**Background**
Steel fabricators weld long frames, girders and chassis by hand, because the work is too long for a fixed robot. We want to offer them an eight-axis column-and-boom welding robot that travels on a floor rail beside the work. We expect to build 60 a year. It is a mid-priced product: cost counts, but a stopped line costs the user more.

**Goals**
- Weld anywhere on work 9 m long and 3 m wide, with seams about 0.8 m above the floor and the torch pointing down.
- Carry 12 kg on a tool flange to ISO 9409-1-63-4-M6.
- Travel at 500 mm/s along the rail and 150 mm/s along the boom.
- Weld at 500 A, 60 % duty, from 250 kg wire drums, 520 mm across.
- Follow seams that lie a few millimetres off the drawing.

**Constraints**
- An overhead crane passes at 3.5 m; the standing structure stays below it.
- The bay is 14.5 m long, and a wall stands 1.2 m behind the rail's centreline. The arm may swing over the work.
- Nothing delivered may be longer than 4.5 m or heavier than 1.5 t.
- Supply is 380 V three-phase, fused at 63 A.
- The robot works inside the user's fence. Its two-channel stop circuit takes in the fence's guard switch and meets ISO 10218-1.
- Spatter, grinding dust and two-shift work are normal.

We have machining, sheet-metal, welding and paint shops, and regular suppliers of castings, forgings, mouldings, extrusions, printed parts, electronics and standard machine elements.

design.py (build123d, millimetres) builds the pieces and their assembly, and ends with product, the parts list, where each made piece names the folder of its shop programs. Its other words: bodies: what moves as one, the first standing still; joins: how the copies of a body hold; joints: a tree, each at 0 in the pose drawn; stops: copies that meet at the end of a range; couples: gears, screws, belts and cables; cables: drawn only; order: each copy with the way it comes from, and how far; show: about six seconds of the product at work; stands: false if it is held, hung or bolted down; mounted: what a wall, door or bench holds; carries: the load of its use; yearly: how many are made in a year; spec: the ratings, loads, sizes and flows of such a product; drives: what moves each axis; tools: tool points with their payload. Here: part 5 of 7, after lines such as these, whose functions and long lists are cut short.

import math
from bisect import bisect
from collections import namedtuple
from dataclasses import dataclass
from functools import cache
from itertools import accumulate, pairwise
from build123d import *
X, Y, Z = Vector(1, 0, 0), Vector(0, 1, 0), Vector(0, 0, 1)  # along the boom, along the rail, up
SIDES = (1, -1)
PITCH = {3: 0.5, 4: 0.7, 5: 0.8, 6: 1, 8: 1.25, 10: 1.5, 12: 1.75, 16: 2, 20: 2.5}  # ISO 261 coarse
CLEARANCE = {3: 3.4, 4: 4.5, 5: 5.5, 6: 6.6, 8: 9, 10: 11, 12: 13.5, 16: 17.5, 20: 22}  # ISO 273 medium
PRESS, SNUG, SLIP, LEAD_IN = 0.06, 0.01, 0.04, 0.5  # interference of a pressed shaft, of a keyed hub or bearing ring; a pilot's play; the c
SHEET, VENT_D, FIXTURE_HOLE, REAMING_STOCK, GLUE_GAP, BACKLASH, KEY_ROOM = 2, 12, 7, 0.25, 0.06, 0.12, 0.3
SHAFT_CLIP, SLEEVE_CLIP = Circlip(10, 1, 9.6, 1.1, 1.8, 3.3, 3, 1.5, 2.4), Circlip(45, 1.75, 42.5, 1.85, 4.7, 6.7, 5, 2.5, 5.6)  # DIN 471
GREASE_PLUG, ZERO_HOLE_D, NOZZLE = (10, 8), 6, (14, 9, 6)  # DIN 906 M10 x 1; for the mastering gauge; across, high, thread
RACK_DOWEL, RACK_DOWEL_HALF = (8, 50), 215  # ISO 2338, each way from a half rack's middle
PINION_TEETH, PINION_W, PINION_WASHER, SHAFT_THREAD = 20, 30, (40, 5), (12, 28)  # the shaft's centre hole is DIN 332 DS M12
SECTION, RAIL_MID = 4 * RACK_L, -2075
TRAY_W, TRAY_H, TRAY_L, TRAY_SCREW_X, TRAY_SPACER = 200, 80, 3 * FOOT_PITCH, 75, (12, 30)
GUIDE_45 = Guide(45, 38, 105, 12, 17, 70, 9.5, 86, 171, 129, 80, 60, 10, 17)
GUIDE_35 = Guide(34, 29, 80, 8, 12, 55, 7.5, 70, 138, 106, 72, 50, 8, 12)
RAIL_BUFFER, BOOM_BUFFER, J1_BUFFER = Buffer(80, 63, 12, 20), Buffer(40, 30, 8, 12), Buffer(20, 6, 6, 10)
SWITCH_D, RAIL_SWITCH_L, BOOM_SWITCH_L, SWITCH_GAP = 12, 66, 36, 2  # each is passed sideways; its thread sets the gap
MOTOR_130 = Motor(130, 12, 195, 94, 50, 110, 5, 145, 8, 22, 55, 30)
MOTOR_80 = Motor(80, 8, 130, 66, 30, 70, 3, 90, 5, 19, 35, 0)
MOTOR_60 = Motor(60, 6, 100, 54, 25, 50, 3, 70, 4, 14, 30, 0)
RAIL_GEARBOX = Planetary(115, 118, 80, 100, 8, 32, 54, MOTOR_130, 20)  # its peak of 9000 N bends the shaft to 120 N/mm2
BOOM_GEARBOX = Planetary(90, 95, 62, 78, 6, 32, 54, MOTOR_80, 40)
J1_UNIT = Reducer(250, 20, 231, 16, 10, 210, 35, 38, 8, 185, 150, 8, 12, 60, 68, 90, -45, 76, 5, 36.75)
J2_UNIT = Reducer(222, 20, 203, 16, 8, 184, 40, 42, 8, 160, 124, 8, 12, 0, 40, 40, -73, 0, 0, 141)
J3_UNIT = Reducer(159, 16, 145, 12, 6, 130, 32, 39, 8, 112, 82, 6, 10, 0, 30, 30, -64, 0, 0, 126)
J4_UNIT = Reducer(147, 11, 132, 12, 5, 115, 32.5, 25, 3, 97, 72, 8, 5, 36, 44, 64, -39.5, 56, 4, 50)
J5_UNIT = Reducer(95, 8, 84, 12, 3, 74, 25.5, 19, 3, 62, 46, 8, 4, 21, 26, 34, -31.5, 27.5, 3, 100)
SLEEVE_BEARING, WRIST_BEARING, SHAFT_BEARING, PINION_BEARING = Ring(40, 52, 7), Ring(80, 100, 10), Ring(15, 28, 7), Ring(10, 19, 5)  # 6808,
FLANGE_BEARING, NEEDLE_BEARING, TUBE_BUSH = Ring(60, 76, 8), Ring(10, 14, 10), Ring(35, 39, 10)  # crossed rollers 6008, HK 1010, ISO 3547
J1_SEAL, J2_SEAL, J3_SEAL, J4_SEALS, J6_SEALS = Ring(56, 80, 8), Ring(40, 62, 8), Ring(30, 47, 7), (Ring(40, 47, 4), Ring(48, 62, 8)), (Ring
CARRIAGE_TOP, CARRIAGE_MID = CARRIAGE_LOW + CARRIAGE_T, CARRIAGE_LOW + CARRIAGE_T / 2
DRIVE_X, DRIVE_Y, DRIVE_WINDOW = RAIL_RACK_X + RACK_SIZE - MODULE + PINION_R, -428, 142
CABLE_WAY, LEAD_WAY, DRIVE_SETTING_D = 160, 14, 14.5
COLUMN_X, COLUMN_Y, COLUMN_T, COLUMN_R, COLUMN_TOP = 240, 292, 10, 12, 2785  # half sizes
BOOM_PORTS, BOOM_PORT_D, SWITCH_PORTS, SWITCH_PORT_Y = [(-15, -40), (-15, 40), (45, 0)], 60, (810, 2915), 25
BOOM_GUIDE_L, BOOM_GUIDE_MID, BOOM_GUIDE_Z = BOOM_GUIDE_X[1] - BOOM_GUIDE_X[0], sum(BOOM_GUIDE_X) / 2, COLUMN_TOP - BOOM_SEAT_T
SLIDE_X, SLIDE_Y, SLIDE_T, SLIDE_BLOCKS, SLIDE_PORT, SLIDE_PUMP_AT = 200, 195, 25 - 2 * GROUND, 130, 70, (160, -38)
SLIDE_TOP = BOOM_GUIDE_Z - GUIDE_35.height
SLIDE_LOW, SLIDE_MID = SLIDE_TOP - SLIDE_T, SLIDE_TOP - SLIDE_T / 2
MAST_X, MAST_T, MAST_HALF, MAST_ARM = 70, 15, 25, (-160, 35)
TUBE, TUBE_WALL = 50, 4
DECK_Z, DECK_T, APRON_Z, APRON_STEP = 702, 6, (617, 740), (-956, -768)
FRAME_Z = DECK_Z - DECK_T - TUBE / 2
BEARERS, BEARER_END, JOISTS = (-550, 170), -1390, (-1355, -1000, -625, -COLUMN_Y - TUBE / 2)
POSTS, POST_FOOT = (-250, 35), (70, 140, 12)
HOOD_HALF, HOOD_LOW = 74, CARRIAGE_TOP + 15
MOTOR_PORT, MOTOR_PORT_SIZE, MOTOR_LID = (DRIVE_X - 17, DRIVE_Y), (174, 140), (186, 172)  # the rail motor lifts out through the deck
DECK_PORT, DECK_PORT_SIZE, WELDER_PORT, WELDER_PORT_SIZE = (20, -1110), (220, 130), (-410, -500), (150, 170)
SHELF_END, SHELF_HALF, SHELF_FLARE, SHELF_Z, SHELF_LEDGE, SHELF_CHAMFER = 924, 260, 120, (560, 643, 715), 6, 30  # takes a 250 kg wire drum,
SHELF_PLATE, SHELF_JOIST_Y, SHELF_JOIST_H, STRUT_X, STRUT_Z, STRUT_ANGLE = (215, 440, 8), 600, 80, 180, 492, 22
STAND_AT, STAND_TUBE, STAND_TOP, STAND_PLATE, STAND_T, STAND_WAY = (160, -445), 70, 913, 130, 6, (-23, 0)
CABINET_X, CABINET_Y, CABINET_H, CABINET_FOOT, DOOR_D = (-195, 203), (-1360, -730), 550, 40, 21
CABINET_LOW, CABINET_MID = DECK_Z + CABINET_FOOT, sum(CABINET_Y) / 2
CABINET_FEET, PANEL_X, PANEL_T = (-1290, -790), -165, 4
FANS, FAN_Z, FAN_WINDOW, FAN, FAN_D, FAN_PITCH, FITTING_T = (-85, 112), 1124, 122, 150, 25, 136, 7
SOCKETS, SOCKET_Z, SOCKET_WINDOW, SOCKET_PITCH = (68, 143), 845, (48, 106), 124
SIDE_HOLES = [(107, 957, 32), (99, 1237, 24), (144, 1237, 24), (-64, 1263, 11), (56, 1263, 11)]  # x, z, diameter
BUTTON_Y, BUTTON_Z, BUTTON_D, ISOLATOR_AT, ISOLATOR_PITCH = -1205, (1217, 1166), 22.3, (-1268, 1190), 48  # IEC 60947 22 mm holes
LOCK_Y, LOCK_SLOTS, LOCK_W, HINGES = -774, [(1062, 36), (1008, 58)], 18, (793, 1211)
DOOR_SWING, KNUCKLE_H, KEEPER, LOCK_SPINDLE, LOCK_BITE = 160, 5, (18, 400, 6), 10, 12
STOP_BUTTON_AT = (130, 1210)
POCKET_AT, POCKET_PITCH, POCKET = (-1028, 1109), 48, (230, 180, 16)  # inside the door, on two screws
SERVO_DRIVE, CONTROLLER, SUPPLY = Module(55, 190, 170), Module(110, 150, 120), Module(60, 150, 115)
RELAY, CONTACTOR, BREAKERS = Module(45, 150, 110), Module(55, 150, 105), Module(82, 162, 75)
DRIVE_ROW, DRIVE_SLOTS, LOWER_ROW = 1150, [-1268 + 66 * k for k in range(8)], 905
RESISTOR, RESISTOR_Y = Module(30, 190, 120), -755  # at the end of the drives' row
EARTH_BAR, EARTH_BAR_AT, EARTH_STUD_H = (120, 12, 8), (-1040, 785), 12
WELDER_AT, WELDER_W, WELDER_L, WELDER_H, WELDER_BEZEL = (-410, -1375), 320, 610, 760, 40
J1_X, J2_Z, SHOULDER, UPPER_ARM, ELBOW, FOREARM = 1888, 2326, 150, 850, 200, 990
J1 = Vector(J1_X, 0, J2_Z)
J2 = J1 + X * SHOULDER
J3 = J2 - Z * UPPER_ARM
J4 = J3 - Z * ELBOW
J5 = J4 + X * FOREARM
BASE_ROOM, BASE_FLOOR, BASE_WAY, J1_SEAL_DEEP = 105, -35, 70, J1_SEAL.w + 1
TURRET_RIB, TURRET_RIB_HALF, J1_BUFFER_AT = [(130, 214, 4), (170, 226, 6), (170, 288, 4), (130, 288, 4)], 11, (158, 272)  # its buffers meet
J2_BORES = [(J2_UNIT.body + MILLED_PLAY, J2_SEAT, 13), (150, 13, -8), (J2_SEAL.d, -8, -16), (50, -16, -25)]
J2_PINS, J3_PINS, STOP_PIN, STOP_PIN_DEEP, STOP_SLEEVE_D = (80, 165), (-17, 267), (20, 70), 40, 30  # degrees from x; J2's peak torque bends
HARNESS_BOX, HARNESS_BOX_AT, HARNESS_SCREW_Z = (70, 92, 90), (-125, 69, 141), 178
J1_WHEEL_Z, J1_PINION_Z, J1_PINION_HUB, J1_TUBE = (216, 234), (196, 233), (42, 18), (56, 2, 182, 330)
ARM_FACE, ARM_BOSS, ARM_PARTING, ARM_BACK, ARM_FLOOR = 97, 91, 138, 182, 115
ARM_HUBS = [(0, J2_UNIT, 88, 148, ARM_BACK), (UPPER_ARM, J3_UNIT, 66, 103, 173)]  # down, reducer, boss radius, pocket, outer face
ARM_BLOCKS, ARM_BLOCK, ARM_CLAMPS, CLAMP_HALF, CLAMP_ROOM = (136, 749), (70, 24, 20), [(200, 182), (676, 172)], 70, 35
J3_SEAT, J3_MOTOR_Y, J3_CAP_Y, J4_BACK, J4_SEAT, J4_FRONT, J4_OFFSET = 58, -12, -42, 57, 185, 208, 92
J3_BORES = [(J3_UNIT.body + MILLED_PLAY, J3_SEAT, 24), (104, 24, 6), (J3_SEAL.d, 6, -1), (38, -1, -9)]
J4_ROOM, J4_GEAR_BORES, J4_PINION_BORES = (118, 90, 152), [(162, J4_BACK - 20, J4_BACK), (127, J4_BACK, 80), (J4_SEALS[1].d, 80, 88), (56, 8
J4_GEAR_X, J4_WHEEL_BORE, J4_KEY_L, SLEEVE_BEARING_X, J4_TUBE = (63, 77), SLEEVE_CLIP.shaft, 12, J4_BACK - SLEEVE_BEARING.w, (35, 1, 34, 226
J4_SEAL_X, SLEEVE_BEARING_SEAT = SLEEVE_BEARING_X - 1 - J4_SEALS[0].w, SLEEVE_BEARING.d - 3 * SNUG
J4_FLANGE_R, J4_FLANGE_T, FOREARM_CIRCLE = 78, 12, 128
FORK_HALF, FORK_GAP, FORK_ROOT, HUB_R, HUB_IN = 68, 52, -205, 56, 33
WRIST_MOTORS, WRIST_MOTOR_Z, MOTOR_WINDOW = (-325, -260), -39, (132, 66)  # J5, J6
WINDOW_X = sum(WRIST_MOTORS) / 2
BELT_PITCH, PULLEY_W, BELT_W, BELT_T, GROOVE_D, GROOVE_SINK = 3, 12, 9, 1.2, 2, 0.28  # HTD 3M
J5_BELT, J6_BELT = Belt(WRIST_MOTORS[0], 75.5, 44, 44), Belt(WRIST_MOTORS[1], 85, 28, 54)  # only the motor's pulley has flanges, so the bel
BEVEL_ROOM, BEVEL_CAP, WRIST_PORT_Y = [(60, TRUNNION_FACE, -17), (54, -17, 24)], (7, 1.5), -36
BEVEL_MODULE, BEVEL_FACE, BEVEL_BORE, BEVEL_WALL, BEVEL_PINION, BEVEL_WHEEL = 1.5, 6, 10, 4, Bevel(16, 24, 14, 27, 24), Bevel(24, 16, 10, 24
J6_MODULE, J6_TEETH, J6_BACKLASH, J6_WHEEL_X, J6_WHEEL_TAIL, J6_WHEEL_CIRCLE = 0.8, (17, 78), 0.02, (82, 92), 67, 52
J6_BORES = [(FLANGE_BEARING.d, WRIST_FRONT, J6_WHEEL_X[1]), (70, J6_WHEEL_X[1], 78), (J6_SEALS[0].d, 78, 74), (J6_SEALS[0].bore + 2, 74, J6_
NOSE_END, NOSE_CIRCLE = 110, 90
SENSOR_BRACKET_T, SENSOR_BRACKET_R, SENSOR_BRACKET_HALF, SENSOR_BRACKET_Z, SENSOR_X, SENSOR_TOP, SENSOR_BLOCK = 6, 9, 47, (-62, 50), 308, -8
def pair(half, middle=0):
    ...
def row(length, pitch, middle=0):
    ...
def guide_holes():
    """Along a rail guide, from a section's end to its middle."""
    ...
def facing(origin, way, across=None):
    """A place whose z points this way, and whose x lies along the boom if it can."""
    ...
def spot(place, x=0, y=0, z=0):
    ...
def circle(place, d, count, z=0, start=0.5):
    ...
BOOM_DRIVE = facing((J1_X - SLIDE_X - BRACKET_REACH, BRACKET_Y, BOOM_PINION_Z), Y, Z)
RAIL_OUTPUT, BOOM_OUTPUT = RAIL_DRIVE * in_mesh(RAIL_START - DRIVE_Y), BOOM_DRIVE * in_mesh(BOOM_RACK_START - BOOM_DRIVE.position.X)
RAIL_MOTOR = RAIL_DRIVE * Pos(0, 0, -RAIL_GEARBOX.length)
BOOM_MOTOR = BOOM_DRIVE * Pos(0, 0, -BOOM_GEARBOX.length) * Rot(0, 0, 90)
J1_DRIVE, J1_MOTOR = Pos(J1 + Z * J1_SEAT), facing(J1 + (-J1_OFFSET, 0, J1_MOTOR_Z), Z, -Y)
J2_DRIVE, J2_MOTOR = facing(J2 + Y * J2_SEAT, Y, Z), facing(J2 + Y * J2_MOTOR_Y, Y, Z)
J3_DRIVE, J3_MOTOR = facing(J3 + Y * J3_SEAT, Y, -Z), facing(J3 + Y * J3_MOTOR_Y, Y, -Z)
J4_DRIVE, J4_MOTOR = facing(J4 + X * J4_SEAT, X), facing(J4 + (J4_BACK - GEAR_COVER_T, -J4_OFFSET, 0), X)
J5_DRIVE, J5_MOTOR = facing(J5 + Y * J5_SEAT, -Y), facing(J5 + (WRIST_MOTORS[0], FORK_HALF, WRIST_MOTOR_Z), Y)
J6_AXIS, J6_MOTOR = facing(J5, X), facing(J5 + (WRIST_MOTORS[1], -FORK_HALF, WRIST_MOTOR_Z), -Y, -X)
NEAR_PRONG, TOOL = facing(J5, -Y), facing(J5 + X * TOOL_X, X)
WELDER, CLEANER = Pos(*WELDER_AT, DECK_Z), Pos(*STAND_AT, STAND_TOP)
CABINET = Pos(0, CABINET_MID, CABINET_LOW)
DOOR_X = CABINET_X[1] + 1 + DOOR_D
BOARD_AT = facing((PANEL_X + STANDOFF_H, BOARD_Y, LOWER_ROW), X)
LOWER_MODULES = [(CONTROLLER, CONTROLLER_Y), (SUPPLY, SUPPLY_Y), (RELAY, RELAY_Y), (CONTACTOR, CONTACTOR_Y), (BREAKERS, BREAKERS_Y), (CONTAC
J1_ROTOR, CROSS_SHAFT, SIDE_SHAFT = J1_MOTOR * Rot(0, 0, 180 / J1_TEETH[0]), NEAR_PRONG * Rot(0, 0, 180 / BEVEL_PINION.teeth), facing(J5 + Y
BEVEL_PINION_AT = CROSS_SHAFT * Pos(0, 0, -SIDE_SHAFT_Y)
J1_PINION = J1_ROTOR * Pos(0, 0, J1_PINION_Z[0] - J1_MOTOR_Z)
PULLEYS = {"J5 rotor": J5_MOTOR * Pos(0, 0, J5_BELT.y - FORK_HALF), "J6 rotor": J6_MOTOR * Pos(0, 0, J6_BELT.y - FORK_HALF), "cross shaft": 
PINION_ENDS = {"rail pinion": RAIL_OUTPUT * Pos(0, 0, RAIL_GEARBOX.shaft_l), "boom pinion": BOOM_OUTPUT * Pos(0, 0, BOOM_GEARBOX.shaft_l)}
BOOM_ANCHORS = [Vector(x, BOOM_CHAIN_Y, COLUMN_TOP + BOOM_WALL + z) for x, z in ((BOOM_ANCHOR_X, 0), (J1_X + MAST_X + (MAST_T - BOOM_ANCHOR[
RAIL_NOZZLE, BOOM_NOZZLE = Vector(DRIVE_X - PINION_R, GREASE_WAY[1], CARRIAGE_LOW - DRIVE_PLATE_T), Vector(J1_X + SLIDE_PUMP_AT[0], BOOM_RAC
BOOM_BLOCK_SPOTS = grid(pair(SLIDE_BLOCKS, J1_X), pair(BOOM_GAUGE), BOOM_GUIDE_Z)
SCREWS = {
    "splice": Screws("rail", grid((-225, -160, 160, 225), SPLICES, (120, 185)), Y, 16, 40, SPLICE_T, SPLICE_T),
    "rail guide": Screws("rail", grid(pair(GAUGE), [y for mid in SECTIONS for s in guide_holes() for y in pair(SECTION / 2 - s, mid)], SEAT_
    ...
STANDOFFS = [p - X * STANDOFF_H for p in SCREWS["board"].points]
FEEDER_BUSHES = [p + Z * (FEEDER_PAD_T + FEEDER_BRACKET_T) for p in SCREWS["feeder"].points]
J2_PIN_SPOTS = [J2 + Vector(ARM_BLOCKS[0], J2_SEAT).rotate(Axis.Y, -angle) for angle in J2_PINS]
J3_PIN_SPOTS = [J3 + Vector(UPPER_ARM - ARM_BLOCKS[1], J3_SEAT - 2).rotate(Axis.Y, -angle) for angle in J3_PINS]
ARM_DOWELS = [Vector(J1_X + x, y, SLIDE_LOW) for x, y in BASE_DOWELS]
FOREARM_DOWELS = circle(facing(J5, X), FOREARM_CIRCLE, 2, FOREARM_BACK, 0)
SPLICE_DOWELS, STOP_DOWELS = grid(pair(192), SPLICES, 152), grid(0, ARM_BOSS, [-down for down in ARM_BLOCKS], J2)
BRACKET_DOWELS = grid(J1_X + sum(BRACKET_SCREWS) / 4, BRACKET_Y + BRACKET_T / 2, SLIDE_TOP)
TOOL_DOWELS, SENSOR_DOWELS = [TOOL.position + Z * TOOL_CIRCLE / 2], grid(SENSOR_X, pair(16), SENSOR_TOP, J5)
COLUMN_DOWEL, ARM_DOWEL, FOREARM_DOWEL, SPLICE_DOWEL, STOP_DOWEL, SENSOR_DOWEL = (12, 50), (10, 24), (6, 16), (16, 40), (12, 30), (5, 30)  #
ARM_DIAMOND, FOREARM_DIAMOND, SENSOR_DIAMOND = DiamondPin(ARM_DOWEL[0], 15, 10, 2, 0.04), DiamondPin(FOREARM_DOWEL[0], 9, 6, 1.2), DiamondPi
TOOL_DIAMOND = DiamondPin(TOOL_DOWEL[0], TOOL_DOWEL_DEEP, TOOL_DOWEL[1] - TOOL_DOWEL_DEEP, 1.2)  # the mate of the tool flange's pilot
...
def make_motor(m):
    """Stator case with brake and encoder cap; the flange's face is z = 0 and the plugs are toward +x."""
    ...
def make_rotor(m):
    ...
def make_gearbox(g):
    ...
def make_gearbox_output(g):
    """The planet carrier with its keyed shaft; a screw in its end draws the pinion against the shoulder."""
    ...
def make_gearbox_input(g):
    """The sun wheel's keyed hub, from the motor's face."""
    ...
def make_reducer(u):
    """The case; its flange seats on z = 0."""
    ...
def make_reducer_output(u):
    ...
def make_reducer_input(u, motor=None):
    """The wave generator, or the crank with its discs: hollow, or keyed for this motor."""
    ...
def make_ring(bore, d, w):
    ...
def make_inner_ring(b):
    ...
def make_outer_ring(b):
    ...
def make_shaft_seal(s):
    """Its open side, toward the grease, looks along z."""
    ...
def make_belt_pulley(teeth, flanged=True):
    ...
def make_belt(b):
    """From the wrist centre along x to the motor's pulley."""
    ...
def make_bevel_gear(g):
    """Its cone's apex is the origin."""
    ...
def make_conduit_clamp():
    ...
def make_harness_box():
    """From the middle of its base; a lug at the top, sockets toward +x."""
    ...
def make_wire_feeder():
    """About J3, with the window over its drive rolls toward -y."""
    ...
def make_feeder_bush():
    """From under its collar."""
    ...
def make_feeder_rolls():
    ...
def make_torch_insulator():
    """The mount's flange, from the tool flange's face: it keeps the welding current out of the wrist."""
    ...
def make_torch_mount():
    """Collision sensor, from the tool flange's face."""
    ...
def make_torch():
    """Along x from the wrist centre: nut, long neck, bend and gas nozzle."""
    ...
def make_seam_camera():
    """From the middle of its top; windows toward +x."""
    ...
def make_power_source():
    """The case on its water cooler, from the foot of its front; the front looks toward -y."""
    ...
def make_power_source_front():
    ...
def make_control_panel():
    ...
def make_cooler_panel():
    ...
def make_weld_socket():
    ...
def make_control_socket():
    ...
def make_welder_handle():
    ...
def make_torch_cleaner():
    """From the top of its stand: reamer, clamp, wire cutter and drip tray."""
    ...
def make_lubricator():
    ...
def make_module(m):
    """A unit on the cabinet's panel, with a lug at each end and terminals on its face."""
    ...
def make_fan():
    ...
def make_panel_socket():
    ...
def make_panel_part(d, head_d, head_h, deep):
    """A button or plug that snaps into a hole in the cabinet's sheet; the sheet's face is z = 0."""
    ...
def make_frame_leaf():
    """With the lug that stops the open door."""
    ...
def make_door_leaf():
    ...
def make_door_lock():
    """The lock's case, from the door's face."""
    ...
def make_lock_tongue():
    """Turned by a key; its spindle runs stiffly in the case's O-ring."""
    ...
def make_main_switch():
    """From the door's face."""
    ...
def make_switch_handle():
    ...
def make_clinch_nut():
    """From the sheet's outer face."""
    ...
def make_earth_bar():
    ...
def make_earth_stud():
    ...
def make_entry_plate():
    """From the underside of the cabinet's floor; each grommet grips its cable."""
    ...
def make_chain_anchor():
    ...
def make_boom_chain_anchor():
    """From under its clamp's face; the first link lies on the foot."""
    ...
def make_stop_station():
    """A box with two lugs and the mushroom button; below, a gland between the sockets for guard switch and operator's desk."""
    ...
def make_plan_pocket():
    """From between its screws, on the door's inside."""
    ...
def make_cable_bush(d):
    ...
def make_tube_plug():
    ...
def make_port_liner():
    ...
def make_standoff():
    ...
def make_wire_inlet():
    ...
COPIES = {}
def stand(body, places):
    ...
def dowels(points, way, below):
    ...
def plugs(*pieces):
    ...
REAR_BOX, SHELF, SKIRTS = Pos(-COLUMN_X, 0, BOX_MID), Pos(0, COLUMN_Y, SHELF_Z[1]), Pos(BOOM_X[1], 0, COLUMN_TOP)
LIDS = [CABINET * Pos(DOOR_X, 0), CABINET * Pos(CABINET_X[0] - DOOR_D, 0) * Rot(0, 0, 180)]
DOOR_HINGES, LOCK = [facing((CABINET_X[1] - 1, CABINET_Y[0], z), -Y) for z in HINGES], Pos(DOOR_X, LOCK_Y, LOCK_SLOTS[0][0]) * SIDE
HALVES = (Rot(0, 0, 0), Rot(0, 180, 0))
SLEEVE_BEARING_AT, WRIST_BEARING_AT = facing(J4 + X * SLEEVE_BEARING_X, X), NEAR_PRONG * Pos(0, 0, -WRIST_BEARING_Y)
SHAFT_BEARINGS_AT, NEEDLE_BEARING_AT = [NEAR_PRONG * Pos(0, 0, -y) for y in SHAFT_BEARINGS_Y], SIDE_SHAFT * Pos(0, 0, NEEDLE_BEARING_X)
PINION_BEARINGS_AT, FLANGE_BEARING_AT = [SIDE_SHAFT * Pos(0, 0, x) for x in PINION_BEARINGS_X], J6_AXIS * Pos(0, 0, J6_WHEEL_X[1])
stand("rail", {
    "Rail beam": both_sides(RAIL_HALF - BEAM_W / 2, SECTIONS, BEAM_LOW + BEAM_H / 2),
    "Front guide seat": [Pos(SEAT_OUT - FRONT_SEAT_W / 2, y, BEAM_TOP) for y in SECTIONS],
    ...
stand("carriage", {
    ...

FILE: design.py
    "Joist": [Pos(BEARERS[0] + TUBE / 2, y, FRAME_Z) for y in JOISTS[::-1]],
    "Post": [Pos(x, JOISTS[2], CARRIAGE_TOP + POST_FOOT[2]) for x in POSTS],
    "Post foot": [Pos(x, JOISTS[2], CARRIAGE_TOP) for x in POSTS],
    "Deck": Pos(0, 0, DECK_Z - DECK_T),
    "Front apron": Pos(0, 0, APRON_Z[0]),
    "Rear apron": Pos(0, 0, APRON_Z[0]),
    "Motor hood": Pos(DRIVE_X, DRIVE_Y, HOOD_LOW),
    "Motor lid": Pos(*MOTOR_PORT, DECK_Z),
    "Shelf": SHELF,
    "Shelf rim": [SHELF * Pos(0, 0, (SHELF_Z[2] - SHELF_Z[1] + DECK_T) / 2) * half for half in HALVES],
    "Shelf apron": [SHELF * Pos(0, 0, (SHELF_Z[0] - SHELF_Z[1]) / 2) * half for half in HALVES],
    "Shelf plate": Pos(0, COLUMN_Y + SHELF_PLATE[2], SHELF_PLATE[1]) * FRONT,
    "Shelf joist": Pos(0, SHELF_JOIST_Y, SHELF_Z[1] - SHELF_JOIST_H / 2),
    "Shelf strut": [Pos(x, COLUMN_Y + SHELF_PLATE[2], STRUT_Z) * Rot(0, 0, 90) * Rot(0, -STRUT_ANGLE, 0) for x in pair(STRUT_X)],
    "Stand plate": [Pos(*STAND_AT, z) for z in (DECK_Z, STAND_TOP - STAND_T)],
    "Stand post": Pos(*STAND_AT, DECK_Z + STAND_T),
    "Torch cleaner": CLEANER,
    "Power source": WELDER,
    "Power source front": WELDER,
    "Control panel": WELDER * Pos(0, 0, 580) * Rot(-12.5, 0, 0) * FRONT,
    "Cooler panel": WELDER * FRONT,
    "Weld socket": WELDER * Pos(-92, 0, 326) * FRONT,
    "Control socket": WELDER * Pos(92, 0, 326) * FRONT,
    "Welder handle": [WELDER * Pos(0, y, WELDER_H) for y in (100, WELDER_L - 25)],
    "Cabinet shell": CABINET,
    "Cabinet floor": CABINET,
    "Cabinet foot": [Pos(0, y, DECK_Z + CABINET_FOOT / 2) for y in CABINET_FEET],
    "Tube plug": [facing((x + 10 * side, y, DECK_Z + CABINET_FOOT / 2), -X * side) for y in CABINET_FEET for x, side in zip(CABINET_X, SIDES)],
    "Cabinet back": LIDS[1],
    "Lid strip": [LIDS[1] * Pos(0, 0, z) for z in (0, CABINET_H - SHEET)],

    "Keeper": Pos(CABINET_X[1], CABINET_Y[1] - SHEET - KEEPER[0] / 2, LOCK_SLOTS[0][0]) * SIDE,
    "Entry plate": Pos(*DECK_PORT, CABINET_LOW),
    "Earth bar": Pos(PANEL_X, *EARTH_BAR_AT) * SIDE,
    "Mounting panel": CABINET * Pos(PANEL_X, 0, CABINET_H / 2) * SIDE,
    "Servo drive": [Pos(PANEL_X, y, DRIVE_ROW) * SIDE for y in DRIVE_SLOTS],
    "Braking resistor": Pos(PANEL_X, RESISTOR_Y, DRIVE_ROW) * SIDE,
    **{piece: Pos(PANEL_X, y, LOWER_ROW) * SIDE for piece, (_, y) in zip(("Motion controller", "Control supply", "Safety relay", "Contactor", "Breakers", "Welding contactor"), LOWER_MODULES)},
    "Standoff": [facing(p, X) for p in STANDOFFS],
    "Brake board": BOARD_AT,
    "Fan": [facing((x, CABINET_Y[0] + SHEET, FAN_Z), Y) for x in FANS],
    "Panel socket": [facing((x, CABINET_Y[0] + SHEET, SOCKET_Z), Y) for x in SOCKETS],
    **{f"Blanking plug {size}": [facing((x, CABINET_Y[0], z), -Y) for x, z, d in SIDE_HOLES if d == size] for *_, size in SIDE_HOLES},
    "Stop button": facing((STOP_BUTTON_AT[0], CABINET_Y[1], STOP_BUTTON_AT[1]), Y),
    "Frame leaf": DOOR_HINGES,
    "Clinch nut": [facing(p, SCREWS[joint].way) for joint in ("hatch", "hinge") for p in SCREWS[joint].points],
})
stand("door", {
    "Cabinet door": LIDS[0],
    "Lid strip": [LIDS[0] * Pos(0, 0, z) for z in (0, CABINET_H - SHEET)],
    "Door leaf": DOOR_HINGES,
    "Clinch nut": [facing(p, -Y) for p in SCREWS["door"].points],
    "Earth stud": facing((DOOR_X - SHEET, ISOLATOR_AT[0], LOWER_ROW), -X),
    "Push button": [facing((DOOR_X, BUTTON_Y, z), X) for z in BUTTON_Z],
    "Main switch": Pos(DOOR_X, *ISOLATOR_AT) * SIDE,
    "Switch handle": Pos(DOOR_X, *ISOLATOR_AT) * SIDE,
    "Door lock": Pos(DOOR_X, LOCK_Y, 0) * SIDE,
    "Plan pocket": Pos(DOOR_X - SHEET, *POCKET_AT) * SIDE,
})
stand("lock", {"Lock tongue": LOCK})
stand("rail pinion", {"Rail gearbox output": RAIL_OUTPUT, "Rack pinion": PINION_ENDS["rail pinion"], "Pinion washer": PINION_ENDS["rail pinion"]})
stand("rail rotor", {"Rail gearbox input": RAIL_MOTOR, "Large rotor": RAIL_MOTOR})
stand("slide", {
    "Boom block": [facing(p, -Z) for p in BOOM_BLOCK_SPOTS],
    "Slide plate": Pos(J1_X, 0, SLIDE_LOW),
    "Drive bracket": Pos(BOOM_DRIVE.position),
    "Boom gearbox": BOOM_DRIVE,
    "Medium motor": BOOM_MOTOR,
    "Arm dowel": dowels(ARM_DOWELS[:1] + BRACKET_DOWELS, Z, ARM_DOWEL[1] / 2),
    "Arm diamond pin": facing(ARM_DOWELS[1], -Z),
    "Chain mast": Pos(J1_X + MAST_X, 0, SLIDE_TOP) * SIDE,
    "Boom chain anchor": Pos(BOOM_ANCHORS[1]),
    "Lubricator": Pos(J1_X, 0, SLIDE_TOP) * Pos(*SLIDE_PUMP_AT) * Rot(0, 0, 90),
    "Grease nozzle": Pos(BOOM_NOZZLE),
    "Arm base": Pos(J1_X, 0, SLIDE_LOW),
    "J1 seal": facing(spot(J1_DRIVE, z=J1_UNIT.out_z + J1_SEAL_DEEP), -Z),
    "J1 reducer output": J1_DRIVE,
})
stand("boom pinion", {"Boom gearbox output": BOOM_OUTPUT, "Rack pinion": PINION_ENDS["boom pinion"], "Pinion washer": PINION_ENDS["boom pinion"]})
stand("boom rotor", {"Boom gearbox input": BOOM_MOTOR, "Medium rotor": BOOM_MOTOR})
stand("turret", {
    "Turret": Pos(J1),
    "J1 reducer": J1_DRIVE,
    "J1 cable tube": Pos(J1 + Z * J1_TUBE[2]),
    "Large motor": [J1_MOTOR, J2_MOTOR],
    "J2 reducer": J2_DRIVE,
    "J2 seal": facing(J2 + Y * J2_BORES[2][2], Y),
    "Stop pin": dowels(J2_PIN_SPOTS, Y, STOP_PIN_DEEP),
    "Stop sleeve": dowels(J2_PIN_SPOTS, Y, 0),
    "J1 buffer": [facing(J1 + (J1_BUFFER_AT[0], side * TURRET_RIB_HALF, J1_BUFFER_AT[1]), Y * side) for side in SIDES],
    "Harness box": Pos(J1 + HARNESS_BOX_AT),
    "Grease plug": plugs("Turret"),
})
stand("J1 input", {"J1 reducer input": J1_DRIVE, "J1 wheel": Pos(J1 + Z * J1_WHEEL_Z[0])})
stand("J1 rotor", {"Large rotor": J1_ROTOR, "J1 pinion": J1_PINION})
stand("J2 rotor", {"Large rotor": J2_MOTOR, "J2 reducer input": J2_DRIVE})
stand("upper arm", {
    "Upper arm": Pos(J2),
    "J2 reducer output": J2_DRIVE,
    "J3 reducer output": J3_DRIVE,
    "Stop block": [facing(J2 + (0, ARM_BOSS, -down), -Y) for down in ARM_BLOCKS],
    "Stop dowel": dowels(STOP_DOWELS, Y, STOP_DOWEL[1] / 2),
    "Shoulder lid": facing(J2 + Y * ARM_HUBS[0][4], Y),
    "Elbow lid": facing(J3 + Y * ARM_HUBS[1][4], Y),
    "Conduit clamp": [facing(J2 + (0, y, -down), Y) for down, y in ARM_CLAMPS],
})
stand("elbow", {
    "Elbow": Pos(J3),
    "J3 reducer": J3_DRIVE,
    "J3 seal": facing(J3 + Y * J3_BORES[2][2], Y),
    "Medium motor": J3_MOTOR,
    "Motor cap": facing(J3 + Y * J3_CAP_Y, -Y),
    "Stop pin": dowels(J3_PIN_SPOTS, Y, STOP_PIN_DEEP),
    "Stop sleeve": dowels(J3_PIN_SPOTS, Y, 0),
    "Grease plug": plugs("Elbow", "Gear cover"),
    "J4 rear seal": facing(J4 + X * J4_SEAL_X, X),
    "J4 front seal": facing(J4 + X * J4_GEAR_BORES[2][2], -X),
    "J4 reducer": J4_DRIVE,
    "Gear cover": facing(J4 + X * J4_BACK, X),
    "Sleeve bearing outer ring": SLEEVE_BEARING_AT,
    "J4 cable tube": facing(J4 + X * J4_TUBE[2], X),
    "Small motor": J4_MOTOR,
    "Feeder bracket": Pos(J3),
    "Feeder pad": Pos(J3),
    "Feeder bush": [Pos(p) for p in FEEDER_BUSHES],
    "Wire feeder": Pos(J3),
    "Feeder rolls": Pos(J3),
})
stand("J3 rotor", {"Medium rotor": J3_MOTOR, "J3 reducer input": J3_DRIVE})
stand("J4 input", {
    "J4 reducer input": J4_DRIVE,
    "J4 sleeve": facing(J4, X),
    "J4 key": facing(J4, X),
    "J4 wheel": facing(J4 + X * J4_GEAR_X[0], X),
    "Sleeve circlip": facing(J4 + X * J4_GEAR_X[0], -X),
    "Sleeve bearing inner ring": SLEEVE_BEARING_AT,
})
stand("J4 rotor", {"Small rotor": J4_MOTOR, "J4 pinion": facing(J4 + (J4_GEAR_X[0], -J4_OFFSET, 0), X)})
stand("forearm", {
    "J4 reducer output": J4_DRIVE,
    "J4 flange": J4_DRIVE * Pos(0, 0, J4_UNIT.out_z),
    "Tube bush": J4_DRIVE * Pos(0, 0, J4_UNIT.out_z + J4_FLANGE_T - TUBE_BUSH.w),
    "Forearm dowel": dowels(FOREARM_DOWELS[:1], X, FOREARM_DOWEL[1] / 2),
    "Forearm diamond pin": facing(FOREARM_DOWELS[1], X, Z),
    "Forearm": Pos(J5),
    "Small motor": [J5_MOTOR, J6_MOTOR],
    "Motor plate": [motor * Pos(WINDOW_X - WRIST_MOTORS[0], 0) for motor in (J5_MOTOR, J6_MOTOR)],
    "J5 reducer": J5_DRIVE,
    "Wrist bearing outer ring": WRIST_BEARING_AT,
    **{f"{axis} belt": facing(J5 + Y * side * (b.y + PULLEY_W / 2), Y, Vector(b.motor_x, 0, WRIST_MOTOR_Z)) for axis, side, b in zip(("J5", "J6"), SIDES, (J5_BELT, J6_BELT))},
    "Near belt cover": Pos(J5 - Y * FORK_HALF),
    "Far belt cover": Pos(J5 + Y * FORK_HALF),
})
stand("J5 rotor", {"Small rotor": J5_MOTOR, "Belt pulley": PULLEYS["J5 rotor"]})
stand("J6 rotor", {"Small rotor": J6_MOTOR, "J6 motor pulley": PULLEYS["J6 rotor"]})
stand("J5 input", {"J5 reducer input": J5_DRIVE, "J5 pulley": facing(J5 + Y * J5_BELT.y, Y)})
stand("wrist", {
    "Wrist body": Pos(J5),
    "J5 reducer output": J5_DRIVE,
    "Trunnion": NEAR_PRONG,
    "Wrist bearing inner ring": WRIST_BEARING_AT,
    "Shaft bearing outer ring": SHAFT_BEARINGS_AT,
    "Sealing cap": NEAR_PRONG * Pos(0, 0, -BEVEL_ROOM[0][2]),
    "Needle cup": NEEDLE_BEARING_AT,
    "Pinion bearing outer ring": PINION_BEARINGS_AT,
    "Flange bearing outer ring": FLANGE_BEARING_AT,
    "Wrist nose": J6_AXIS,
    "J6 rear seal": J6_AXIS * Pos(0, 0, J6_BORES[2][2]),
    "J6 front seal": facing(J5 + X * NOSE_END, -X),
    "Grease plug": plugs("Wrist body"),
})
stand("cross shaft", {"Cross shaft": CROSS_SHAFT, "Bevel pinion": BEVEL_PINION_AT, "Shaft bearing inner ring": SHAFT_BEARINGS_AT, "J6 pulley": PULLEYS["cross shaft"]})
stand("side shaft", {"Side shaft": SIDE_SHAFT * Rot(0, 0, 180 / J6_TEETH[0]), "Bevel wheel": SIDE_SHAFT, "Needle cage": NEEDLE_BEARING_AT, "Pinion bearing inner ring": PINION_BEARINGS_AT, "Shaft circlip": PINION_BEARINGS_AT[0] * Pos(0, 0, -SHAFT_CLIP.t)})
stand("flange", {
    "Tool flange": J6_AXIS,
    "J6 wheel": J6_AXIS,
    "Flange bearing inner ring": FLANGE_BEARING_AT,
    "Tool dowel": dowels(TOOL_DOWELS, X, 0),
    "Sensor dowel": dowels(SENSOR_DOWELS[:1], Z, 4),
    "Sensor diamond pin": [facing(SENSOR_DOWELS[1] + Z * (SENSOR_BRACKET_Z[0] - SENSOR_TOP), Z), facing(SENSOR_DOWELS[1], -Z)],
    "Sensor bracket": Pos(TOOL.position),
    "Sensor block": Pos(J5 + (SENSOR_X, 0, SENSOR_TOP)),
    "Seam camera": Pos(J5 + (SENSOR_X, 0, SENSOR_TOP)),
    "Torch insulator": TOOL,
    "Torch mount": TOOL,
    "Torch": Pos(J5),
})
SCREWED = {joint: stand(s.body, {s.piece: [facing(p + s.way * s.grip, s.way) for p in s.points]}) for joint, s in SCREWS.items()}


def placed(piece, shape):
    return [copy.place * shape for copy in COPIES[piece]]


if __name__ == "__main__":
    assembly = Compound(children=[
        *placed("Rail beam", make_rail_beam()),  # Rail beam
        *placed("Front guide seat", make_front_guide_seat()),  # Front guide seat
        *placed("Rear guide seat", make_rear_guide_seat()),  # Rear guide seat
        *placed("Cross tie", make_cross_tie()),  # Cross tie
        *placed("Tapped splice plate", make_tapped_splice_plate()),  # Tapped splice plate
        *placed("Splice plate", make_splice_plate()),  # Splice plate
        *placed("Rail end plate", make_rail_end_plate()),  # Rail end plate
        *placed("Foot", make_foot()),  # Foot
        *placed("Floor pad", make_floor_pad()),  # Floor pad
        *placed("Rail cover", make_rail_cover()),  # Rail cover
        *placed("Chain tray", make_chain_tray()),  # Chain tray
        *placed("Tray spacer", make_sleeve(CLEARANCE[5], *TRAY_SPACER)),  # Tray spacer
        *placed("Splice dowel", make_dowel(*SPLICE_DOWEL)),  # Splice dowel
        *placed("Stop station", make_stop_station()),  # Stop station
        *placed("Rail guide", make_guide(GUIDE_45, pair(SECTION / 2), [x for s in guide_holes() for x in pair(s)])),  # Rail guide
        *placed("Short rail guide", make_guide(GUIDE_45, (0, SECTION / 2), guide_holes())),  # Short rail guide
        *placed("Rack", make_rack()),  # Rack
        *placed("Half rack", make_rack(0.5)),  # Half rack
        *placed("Rack dowel", make_dowel(*RACK_DOWEL)),  # Rack dowel
        *placed("Rail buffer", make_buffer(RAIL_BUFFER)),  # Rail buffer
        *placed("Switch cam", make_switch_cam()),  # Switch cam
        *placed("Beam cap", make_beam_cap()),  # Beam cap
        *placed("Chain anchor", make_chain_anchor()),  # Chain anchor
        *placed("Earth stud", make_earth_stud()),  # Earth stud
        *placed("Rail block", make_guide_block(GUIDE_45)),  # Rail block
        *placed("Carriage plate", make_carriage_plate()),  # Carriage plate
        *placed("Drive plate", make_drive_plate()),  # Drive plate
        *placed("Rail gearbox", make_gearbox(RAIL_GEARBOX)),  # Rail gearbox
        *placed("Large motor", make_motor(MOTOR_130)),  # Large motor
        *placed("Lubricator", make_lubricator()),  # Lubricator
        *placed("Grease nozzle", make_grease_nozzle()),  # Grease nozzle
        *placed("Rail limit switch", make_limit_switch(RAIL_SWITCH_L)),  # Rail limit switch
        *placed("Lead bush", make_cable_bush(LEAD_WAY)),  # Lead bush
        *placed("Port bush", make_cable_bush(BOOM_PORT_D)),  # Port bush
        *placed("Port liner", make_port_liner()),  # Port liner
        *placed("Column foot", make_column_foot()),  # Column foot
        *placed("Near column half", make_near_column_half()),  # Near column half
        *placed("Far column half", make_far_column_half()),  # Far column half
        *placed("Diaphragm", make_diaphragm()),  # Diaphragm
        *placed("Column head", make_column_head()),  # Column head
        *placed("Column dowel", make_dowel(*COLUMN_DOWEL)),  # Column dowel
        *placed("Wire inlet", make_wire_inlet()),  # Wire inlet
        *placed("Brace", make_brace()),  # Brace
        *placed("Brace pad", make_brace_pad()),  # Brace pad
        *placed("Long collar panel", make_long_collar_panel()),  # Long collar panel
        *placed("Short collar panel", make_short_collar_panel()),  # Short collar panel
        *placed("Rear box wrapper", make_rear_box_wrapper()),  # Rear box wrapper
        *placed("Rear box side", make_rear_box_side()),  # Rear box side
        *placed("Rear box wall", make_rear_box_wall()),  # Rear box wall
        *placed("Hatch", make_hatch()),  # Hatch
        *placed("Boom", make_boom()),  # Boom
        *placed("Near boom half", make_near_boom_half()),  # Near boom half
        *placed("Far boom half", make_far_boom_half()),  # Far boom half
        *placed("Saddle", make_saddle()),  # Saddle
        *placed("Boom end frame", make_boom_end_frame()),  # Boom end frame
        *placed("Boom guide seat", make_boom_guide_seat()),  # Boom guide seat
        *placed("Boom rack seat", make_boom_rack_seat()),  # Boom rack seat
        *placed("Boom stop", make_boom_stop()),  # Boom stop
        *placed("Boom guide", make_guide(GUIDE_35, pair(BOOM_GUIDE_L / 2), row(BOOM_GUIDE_L, GUIDE_35.pitch))),  # Boom guide
        *placed("Boom buffer", make_buffer(BOOM_BUFFER)),  # Boom buffer
        *placed("Switch arm", make_switch_arm()),  # Switch arm
        *placed("Boom limit switch", make_limit_switch(BOOM_SWITCH_L)),  # Boom limit switch
        *placed("Boom chain anchor", make_boom_chain_anchor()),  # Boom chain anchor
        *placed("Front boom cap", make_front_boom_cap()),  # Front boom cap
        *placed("Rear boom cap", make_rear_boom_cap()),  # Rear boom cap
        *placed("Far skirt", make_far_skirt()),  # Far skirt
        *placed("Near skirt", make_near_skirt()),  # Near skirt
        *placed("Skirt closure", make_skirt_closure()),  # Skirt closure
        *placed("Bearer", make_bearer()),  # Bearer
        *placed("Joist", make_joist()),  # Joist
        *placed("Post", make_post()),  # Post
        *placed("Post foot", make_post_foot()),  # Post foot
        *placed("Deck", make_deck()),  # Deck
        *placed("Front apron", make_front_apron()),  # Front apron
        *placed("Rear apron", make_rear_apron()),  # Rear apron
        *placed("Motor hood", make_motor_hood()),  # Motor hood
        *placed("Motor lid", make_motor_lid()),  # Motor lid
        *placed("Shelf", make_shelf()),  # Shelf
        *placed("Shelf rim", make_shelf_rim()),  # Shelf rim
        *placed("Shelf apron", make_shelf_apron()),  # Shelf apron
        *placed("Shelf plate", make_shelf_plate()),  # Shelf plate
        *placed("Shelf joist", make_shelf_joist()),  # Shelf joist
        *placed("Shelf strut", make_shelf_strut()),  # Shelf strut
        *placed("Stand plate", make_stand_plate()),  # Stand plate
        *placed("Stand post", make_stand_post()),  # Stand post
        *placed("Torch cleaner", make_torch_cleaner()),  # Torch cleaner
        *placed("Power source", make_power_source()),  # Power source
        *placed("Power source front", make_power_source_front()),  # Power source front
        *placed("Control panel", make_control_panel()),  # Control panel
        *placed("Cooler panel", make_cooler_panel()),  # Cooler panel
        *placed("Weld socket", make_weld_socket()),  # Weld socket
        *placed("Control socket", make_control_socket()),  # Control socket
        *placed("Welder handle", make_welder_handle()),  # Welder handle
        *placed("Cabinet shell", make_cabinet_shell()),  # Cabinet shell
        *placed("Cabinet floor", make_cabinet_floor()),  # Cabinet floor
        *placed("Cabinet foot", make_cabinet_foot()),  # Cabinet foot
        *placed("Tube plug", make_tube_plug()),  # Tube plug
        *placed("Cabinet back", make_cabinet_back()),  # Cabinet back
        *placed("Lid strip", make_lid_strip()),  # Lid strip
        *placed("Keeper", make_keeper()),  # Keeper
        *placed("Entry plate", make_entry_plate()),  # Entry plate
        *placed("Earth bar", make_earth_bar()),  # Earth bar
        *placed("Mounting panel", make_mounting_panel()),  # Mounting panel
        *placed("Servo drive", make_module(SERVO_DRIVE)),  # Servo drive
        *placed("Braking resistor", make_module(RESISTOR)),  # Braking resistor
        *placed("Motion controller", make_module(CONTROLLER)),  # Motion controller
        *placed("Control supply", make_module(SUPPLY)),  # Control supply
        *placed("Safety relay", make_module(RELAY)),  # Safety relay
        *placed("Contactor", make_module(CONTACTOR)),  # Contactor
        *placed("Welding contactor", make_module(CONTACTOR)),  # Welding contactor
        *placed("Breakers", make_module(BREAKERS)),  # Breakers
        *placed("Standoff", make_standoff()),  # Standoff
        *placed("Brake board", make_brake_board()),  # Brake board
        *placed("Fan", make_fan()),  # Fan
        *placed("Panel socket", make_panel_socket()),  # Panel socket
        *placed("Blanking plug 32", make_panel_part(32, 36, 1, 6)),  # Blanking plug 32
        *placed("Blanking plug 24", make_panel_part(24, 28, 1, 6)),  # Blanking plug 24
        *placed("Blanking plug 11", make_panel_part(11, 15, 1, 6)),  # Blanking plug 11
        *placed("Stop button", make_panel_part(BUTTON_D, 40, 24, 40)),  # Stop button
        *placed("Frame leaf", make_frame_leaf()),  # Frame leaf
        *placed("Clinch nut", make_clinch_nut()),  # Clinch nut
        *placed("Cabinet door", make_cabinet_door()),  # Cabinet door
        *placed("Door leaf", make_door_leaf()),  # Door leaf
        *placed("Push button", make_panel_part(BUTTON_D, 25, 2, 30)),  # Push button
        *placed("Main switch", make_main_switch()),  # Main switch
        *placed("Switch handle", make_switch_handle()),  # Switch handle
        *placed("Door lock", make_door_lock()),  # Door lock
        *placed("Plan pocket", make_plan_pocket()),  # Plan pocket
        *placed("Lock tongue", make_lock_tongue()),  # Lock tongue
        *placed("Rail gearbox output", make_gearbox_output(RAIL_GEARBOX)),  # Rail gearbox output
        *placed("Rack pinion", make_rack_pinion()),  # Rack pinion
        *placed("Pinion washer", make_sleeve(CLEARANCE[12], *PINION_WASHER)),  # Pinion washer
        *placed("Rail gearbox input", make_gearbox_input(RAIL_GEARBOX)),  # Rail gearbox input
        *placed("Large rotor", make_rotor(MOTOR_130)),  # Large rotor
        *placed("Boom block", make_guide_block(GUIDE_35)),  # Boom block
        *placed("Slide plate", make_slide_plate()),  # Slide plate
        *placed("Drive bracket", make_drive_bracket()),  # Drive bracket
        *placed("Chain mast", make_chain_mast()),  # Chain mast
        *placed("Boom gearbox", make_gearbox(BOOM_GEARBOX)),  # Boom gearbox
        *placed("Medium motor", make_motor(MOTOR_80)),  # Medium motor
        *placed("Arm dowel", make_dowel(*ARM_DOWEL)),  # Arm dowel
        *placed("Arm diamond pin", make_diamond_pin(ARM_DIAMOND)),  # Arm diamond pin
        *placed("Arm base", make_arm_base()),  # Arm base
        *placed("J1 reducer output", make_reducer_output(J1_UNIT)),  # J1 reducer output
        *placed("Boom gearbox output", make_gearbox_output(BOOM_GEARBOX)),  # Boom gearbox output
        *placed("Boom gearbox input", make_gearbox_input(BOOM_GEARBOX)),  # Boom gearbox input

        *placed("Medium rotor", make_rotor(MOTOR_80)),  # Medium rotor
        *placed("Turret", make_turret()),  # Turret
        *placed("J1 reducer", make_reducer(J1_UNIT)),  # J1 reducer
        *placed("J1 cable tube", make_j1_cable_tube()),  # J1 cable tube
        *placed("J2 reducer", make_reducer(J2_UNIT)),  # J2 reducer
        *placed("J1 seal", make_shaft_seal(J1_SEAL)),  # J1 seal
        *placed("J2 seal", make_shaft_seal(J2_SEAL)),  # J2 seal
        *placed("Stop pin", make_dowel(*STOP_PIN)),  # Stop pin
        *placed("Stop sleeve", make_sleeve(STOP_PIN[0], STOP_SLEEVE_D, STOP_PIN[1] - STOP_PIN_DEEP)),  # Stop sleeve
        *placed("J1 buffer", make_buffer(J1_BUFFER)),  # J1 buffer
        *placed("Harness box", make_harness_box()),  # Harness box
        *placed("Grease plug", make_screw("Set", *GREASE_PLUG)),  # Grease plug
        *placed("J1 reducer input", make_reducer_input(J1_UNIT)),  # J1 reducer input
        *placed("J1 wheel", make_j1_wheel()),  # J1 wheel
        *placed("J1 pinion", make_j1_pinion()),  # J1 pinion
        *placed("J2 reducer input", make_reducer_input(J2_UNIT, MOTOR_130)),  # J2 reducer input
        *placed("Upper arm", make_upper_arm()),  # Upper arm
        *placed("J2 reducer output", make_reducer_output(J2_UNIT)),  # J2 reducer output
        *placed("J3 reducer output", make_reducer_output(J3_UNIT)),  # J3 reducer output
        *placed("Stop block", make_stop_block()),  # Stop block
        *placed("Stop dowel", make_dowel(*STOP_DOWEL)),  # Stop dowel
        *placed("Shoulder lid", make_shoulder_lid()),  # Shoulder lid
        *placed("Elbow lid", make_elbow_lid()),  # Elbow lid
        *placed("Conduit clamp", make_conduit_clamp()),  # Conduit clamp
        *placed("Elbow", make_elbow()),  # Elbow
        *placed("J3 reducer", make_reducer(J3_UNIT)),  # J3 reducer
        *placed("J3 seal", make_shaft_seal(J3_SEAL)),  # J3 seal
        *placed("Motor cap", make_motor_cap()),  # Motor cap
        *placed("J4 reducer", make_reducer(J4_UNIT)),  # J4 reducer
        *placed("Gear cover", make_gear_cover()),  # Gear cover
        *placed("Sleeve bearing outer ring", make_outer_ring(SLEEVE_BEARING)),  # Sleeve bearing outer ring
        *placed("J4 cable tube", make_j4_cable_tube()),  # J4 cable tube
        *placed("Small motor", make_motor(MOTOR_60)),  # Small motor
        *placed("Feeder bracket", make_feeder_bracket()),  # Feeder bracket
        *placed("Feeder pad", make_feeder_pad()),  # Feeder pad
        *placed("Feeder bush", make_feeder_bush()),  # Feeder bush
        *placed("Wire feeder", make_wire_feeder()),  # Wire feeder
        *placed("Feeder rolls", make_feeder_rolls()),  # Feeder rolls
        *placed("J3 reducer input", make_reducer_input(J3_UNIT, MOTOR_80)),  # J3 reducer input
        *placed("J4 reducer input", make_reducer_input(J4_UNIT)),  # J4 reducer input
        *placed("J4 sleeve", make_j4_sleeve()),  # J4 sleeve
        *placed("J4 key", make_key()),  # J4 key
        *placed("Sleeve circlip", make_circlip(SLEEVE_CLIP)),  # Sleeve circlip
        *placed("J4 rear seal", make_shaft_seal(J4_SEALS[0])),  # J4 rear seal
        *placed("J4 front seal", make_shaft_seal(J4_SEALS[1])),  # J4 front seal
        *placed("J4 wheel", make_j4_wheel()),  # J4 wheel
        *placed("Sleeve bearing inner ring", make_inner_ring(SLEEVE_BEARING)),  # Sleeve bearing inner ring
        *placed("Small rotor", make_rotor(MOTOR_60)),  # Small rotor
        *placed("J4 pinion", make_j4_pinion()),  # J4 pinion
        *placed("J4 reducer output", make_reducer_output(J4_UNIT)),  # J4 reducer output
        *placed("J4 flange", make_j4_flange()),  # J4 flange
        *placed("Tube bush", make_ring(TUBE_BUSH.bore + 0.2, TUBE_BUSH.d + PRESS, TUBE_BUSH.w)),  # Tube bush
        *placed("Forearm dowel", make_dowel(*FOREARM_DOWEL)),  # Forearm dowel
        *placed("Forearm diamond pin", make_diamond_pin(FOREARM_DIAMOND)),  # Forearm diamond pin
        *placed("Forearm", make_forearm()),  # Forearm
        *placed("Motor plate", make_motor_plate()),  # Motor plate
        *placed("J5 reducer", make_reducer(J5_UNIT)),  # J5 reducer
        *placed("Wrist bearing outer ring", make_outer_ring(WRIST_BEARING)),  # Wrist bearing outer ring
        *placed("J5 belt", make_belt(J5_BELT)),  # J5 belt
        *placed("J6 belt", make_belt(J6_BELT)),  # J6 belt
        *placed("Near belt cover", make_near_belt_cover()),  # Near belt cover
        *placed("Far belt cover", make_far_belt_cover()),  # Far belt cover
        *placed("Belt pulley", make_belt_pulley(J5_BELT.motor_teeth)),  # Belt pulley
        *placed("J6 motor pulley", make_belt_pulley(J6_BELT.motor_teeth)),  # J6 motor pulley
        *placed("J6 pulley", make_belt_pulley(J6_BELT.teeth, flanged=False)),  # J6 pulley
        *placed("J5 reducer input", make_reducer_input(J5_UNIT)),  # J5 reducer input
        *placed("J5 pulley", make_j5_pulley()),  # J5 pulley
        *placed("Wrist body", make_wrist_body()),  # Wrist body
        *placed("J5 reducer output", make_reducer_output(J5_UNIT)),  # J5 reducer output
        *placed("Trunnion", make_trunnion()),  # Trunnion
        *placed("Wrist bearing inner ring", make_inner_ring(WRIST_BEARING)),  # Wrist bearing inner ring
        *placed("Shaft bearing outer ring", make_outer_ring(SHAFT_BEARING)),  # Shaft bearing outer ring
        *placed("Sealing cap", make_sealing_cap()),  # Sealing cap
        *placed("Needle cup", make_needle_cup()),  # Needle cup
        *placed("Needle cage", make_needle_cage()),  # Needle cage
        *placed("Pinion bearing outer ring", make_outer_ring(PINION_BEARING)),  # Pinion bearing outer ring
        *placed("Flange bearing outer ring", make_outer_ring(FLANGE_BEARING)),  # Flange bearing outer ring
        *placed("Wrist nose", make_wrist_nose()),  # Wrist nose
        *placed("J6 rear seal", make_shaft_seal(J6_SEALS[0])),  # J6 rear seal
        *placed("J6 front seal", make_shaft_seal(J6_SEALS[1])),  # J6 front seal
        *placed("Cross shaft", make_cross_shaft()),  # Cross shaft
        *placed("Bevel pinion", make_bevel_gear(BEVEL_PINION)),  # Bevel pinion
        *placed("Shaft bearing inner ring", make_inner_ring(SHAFT_BEARING)),  # Shaft bearing inner ring
        *placed("Side shaft", make_side_shaft()),  # Side shaft
        *placed("Pinion bearing inner ring", make_inner_ring(PINION_BEARING)),  # Pinion bearing inner ring
        *placed("Shaft circlip", make_circlip(SHAFT_CLIP)),  # Shaft circlip
        *placed("Bevel wheel", make_bevel_gear(BEVEL_WHEEL)),  # Bevel wheel
        *placed("J6 wheel", make_j6_wheel()),  # J6 wheel
        *placed("Tool flange", make_tool_flange()),  # Tool flange
        *placed("Flange bearing inner ring", make_inner_ring(FLANGE_BEARING)),  # Flange bearing inner ring
        *placed("Tool dowel", make_diamond_pin(TOOL_DIAMOND)),  # Tool dowel
        *placed("Sensor dowel", make_dowel(*SENSOR_DOWEL)),  # Sensor dowel
        *placed("Sensor diamond pin", make_diamond_pin(SENSOR_DIAMOND)),  # Sensor diamond pin
        *placed("Sensor bracket", make_sensor_bracket()),  # Sensor bracket
        *placed("Sensor block", make_sensor_block()),  # Sensor block
        *placed("Seam camera", make_seam_camera()),  # Seam camera
        *placed("Torch insulator", make_torch_insulator()),  # Torch insulator
        *placed("Torch mount", make_torch_mount()),  # Torch mount
        *placed("Torch", make_torch()),  # Torch
        *placed("Button screw M3x16", make_screw("Button", 3, 16)),  # Button screw M3x16
        *placed("Button screw M4x6", make_screw("Button", 4, 6)),  # Button screw M4x6
        *placed("Button screw M4x8", make_screw("Button", 4, 8)),  # Button screw M4x8
        *placed("Button screw M4x10", make_screw("Button", 4, 10)),  # Button screw M4x10
        *placed("Button screw M5x8", make_screw("Button", 5, 8)),  # Button screw M5x8
        *placed("Button screw M5x10", make_screw("Button", 5, 10)),  # Button screw M5x10
        *placed("Button screw M5x40", make_screw("Button", 5, 40)),  # Button screw M5x40
        *placed("Button screw M6x10", make_screw("Button", 6, 10)),  # Button screw M6x10
        *placed("Button screw M10x12", make_screw("Button", 10, 12)),  # Button screw M10x12
        *placed("Cap screw M3x6", make_screw("Cap", 3, 6)),  # Cap screw M3x6
        *placed("Cap screw M3x10", make_screw("Cap", 3, 10)),  # Cap screw M3x10
        *placed("Cap screw M3x16", make_screw("Cap", 3, 16)),  # Cap screw M3x16
        *placed("Cap screw M4x10", make_screw("Cap", 4, 10)),  # Cap screw M4x10
        *placed("Cap screw M4x12", make_screw("Cap", 4, 12)),  # Cap screw M4x12
        *placed("Cap screw M4x16", make_screw("Cap", 4, 16)),  # Cap screw M4x16
        *placed("Cap screw M4x25", make_screw("Cap", 4, 25)),  # Cap screw M4x25
        *placed("Cap screw M4x30", make_screw("Cap", 4, 30)),  # Cap screw M4x30
        *placed("Cap screw M5x12", make_screw("Cap", 5, 12)),  # Cap screw M5x12
        *placed("Cap screw M5x16", make_screw("Cap", 5, 16)),  # Cap screw M5x16
        *placed("Cap screw M5x20", make_screw("Cap", 5, 20)),  # Cap screw M5x20
        *placed("Cap screw M5x45", make_screw("Cap", 5, 45)),  # Cap screw M5x45
        *placed("Cap screw M6x10", make_screw("Cap", 6, 10)),  # Cap screw M6x10
        *placed("Cap screw M6x12", make_screw("Cap", 6, 12)),  # Cap screw M6x12
        *placed("Cap screw M6x16", make_screw("Cap", 6, 16)),  # Cap screw M6x16
        *placed("Cap screw M6x20", make_screw("Cap", 6, 20)),  # Cap screw M6x20
        *placed("Cap screw M6x25", make_screw("Cap", 6, 25)),  # Cap screw M6x25
        *placed("Cap screw M6x30", make_screw("Cap", 6, 30)),  # Cap screw M6x30
        *placed("Cap screw M6x40", make_screw("Cap", 6, 40)),  # Cap screw M6x40
        *placed("Cap screw M8x12", make_screw("Cap", 8, 12)),  # Cap screw M8x12
        *placed("Cap screw M8x20", make_screw("Cap", 8, 20)),  # Cap screw M8x20
        *placed("Cap screw M8x25", make_screw("Cap", 8, 25)),  # Cap screw M8x25
        *placed("Cap screw M8x35", make_screw("Cap", 8, 35)),  # Cap screw M8x35
        *placed("Cap screw M8x40", make_screw("Cap", 8, 40)),  # Cap screw M8x40
        *placed("Cap screw M10x16", make_screw("Cap", 10, 16)),  # Cap screw M10x16
        *placed("Cap screw M10x20", make_screw("Cap", 10, 20)),  # Cap screw M10x20
        *placed("Cap screw M10x30", make_screw("Cap", 10, 30)),  # Cap screw M10x30
        *placed("Cap screw M10x35", make_screw("Cap", 10, 35)),  # Cap screw M10x35
        *placed("Cap screw M10x45", make_screw("Cap", 10, 45)),  # Cap screw M10x45
        *placed("Cap screw M12x25", make_screw("Cap", 12, 25)),  # Cap screw M12x25
        *placed("Cap screw M12x35", make_screw("Cap", 12, 35)),  # Cap screw M12x35
        *placed("Cap screw M12x40", make_screw("Cap", 12, 40)),  # Cap screw M12x40
        *placed("Cap screw M12x50", make_screw("Cap", 12, 50)),  # Cap screw M12x50
        *placed("Cap screw M16x40", make_screw("Cap", 16, 40)),  # Cap screw M16x40
        *placed("Cap screw M20x40", make_screw("Cap", 20, 40)),  # Cap screw M20x40
        *placed("Cap screw M20x50", make_screw("Cap", 20, 50)),  # Cap screw M20x50
        *placed("Set screw M4x4", make_screw("Set", 4, 4)),  # Set screw M4x4
        *placed("Set screw M4x8", make_screw("Set", 4, 8)),  # Set screw M4x8
        *placed("Set screw M6x10", make_screw("Set", 6, 10)),  # Set screw M6x10
    ])


# ---- The product

WHITE, RED, ARM_WHITE = "#e9e8e0 paint", "#c43b2b paint", "#dedede paint"
GREY, DARK, LIGHT = "#808284 paint", "#38393b paint", "#bfc0c2 paint"
S235, S355, IRON, A356, ALLOY, GEAR_STEEL = "mild steel S235", "structural steel S355", "ductile iron", "aluminium A356", "aluminium 6061-T6", "alloy steel 42CrMo4"
LAMINATE = "phenolic laminate"


def made(material, finish, *pieces):
    return {piece: {"folder": piece.lower().replace(" ", "_"), "material": material, "finish": finish} for piece in pieces}


def bought(name, material, finish, grams, threads=None, **more):
    return {"bought": name, "material": material, "finish": finish, "grams": grams, **({"threads": threads} if threads else {}), **more}


def threads(d, points, run, male=False, pitch=None, way=Z):
    return [{"male": male, "d": d, "pitch": pitch or PITCH[d], "from": list(p), "to": list(p + way * run)} for p in points]


def hub_thread(bore, z, run):
    return threads(4, [Vector(-bore / 2, 0, z)], run, way=-X)


def servo(size, name, grams):
    name = f"AC servo motor {name}, with 24 V spring brake, absolute encoder and shaft seal"
    return {f"{size} motor": bought(name, "aluminium", "#2c2c2e paint", 0.75 * grams), f"{size} rotor": bought(name, "steel", "bright steel", 0.25 * grams)}


def gearbox(axis, g, rating, grams):
    name = f"planetary gearbox {g.d}, {g.ratio} to 1, {rating} N m, shaft {g.shaft} in tapered roller bearings"
    tapped_holes = threads(g.motor.screw, circle(Location(), g.motor.circle, 4, -g.length), 18) + threads(g.screw, circle(Location(), g.circle, 4), -16)
    return {
        f"{axis} gearbox": bought(name, "alloy steel", "grey steel", 0.75 * grams, tapped_holes),
        f"{axis} gearbox output": bought(name, "alloy steel", "bright steel", 0.2 * grams, threads(SHAFT_THREAD[0], [Z * (g.shaft_l - 1)], -SHAFT_THREAD[1])),
        f"{axis} gearbox input": bought(name, "alloy steel", "bright steel", 0.05 * grams),
    }
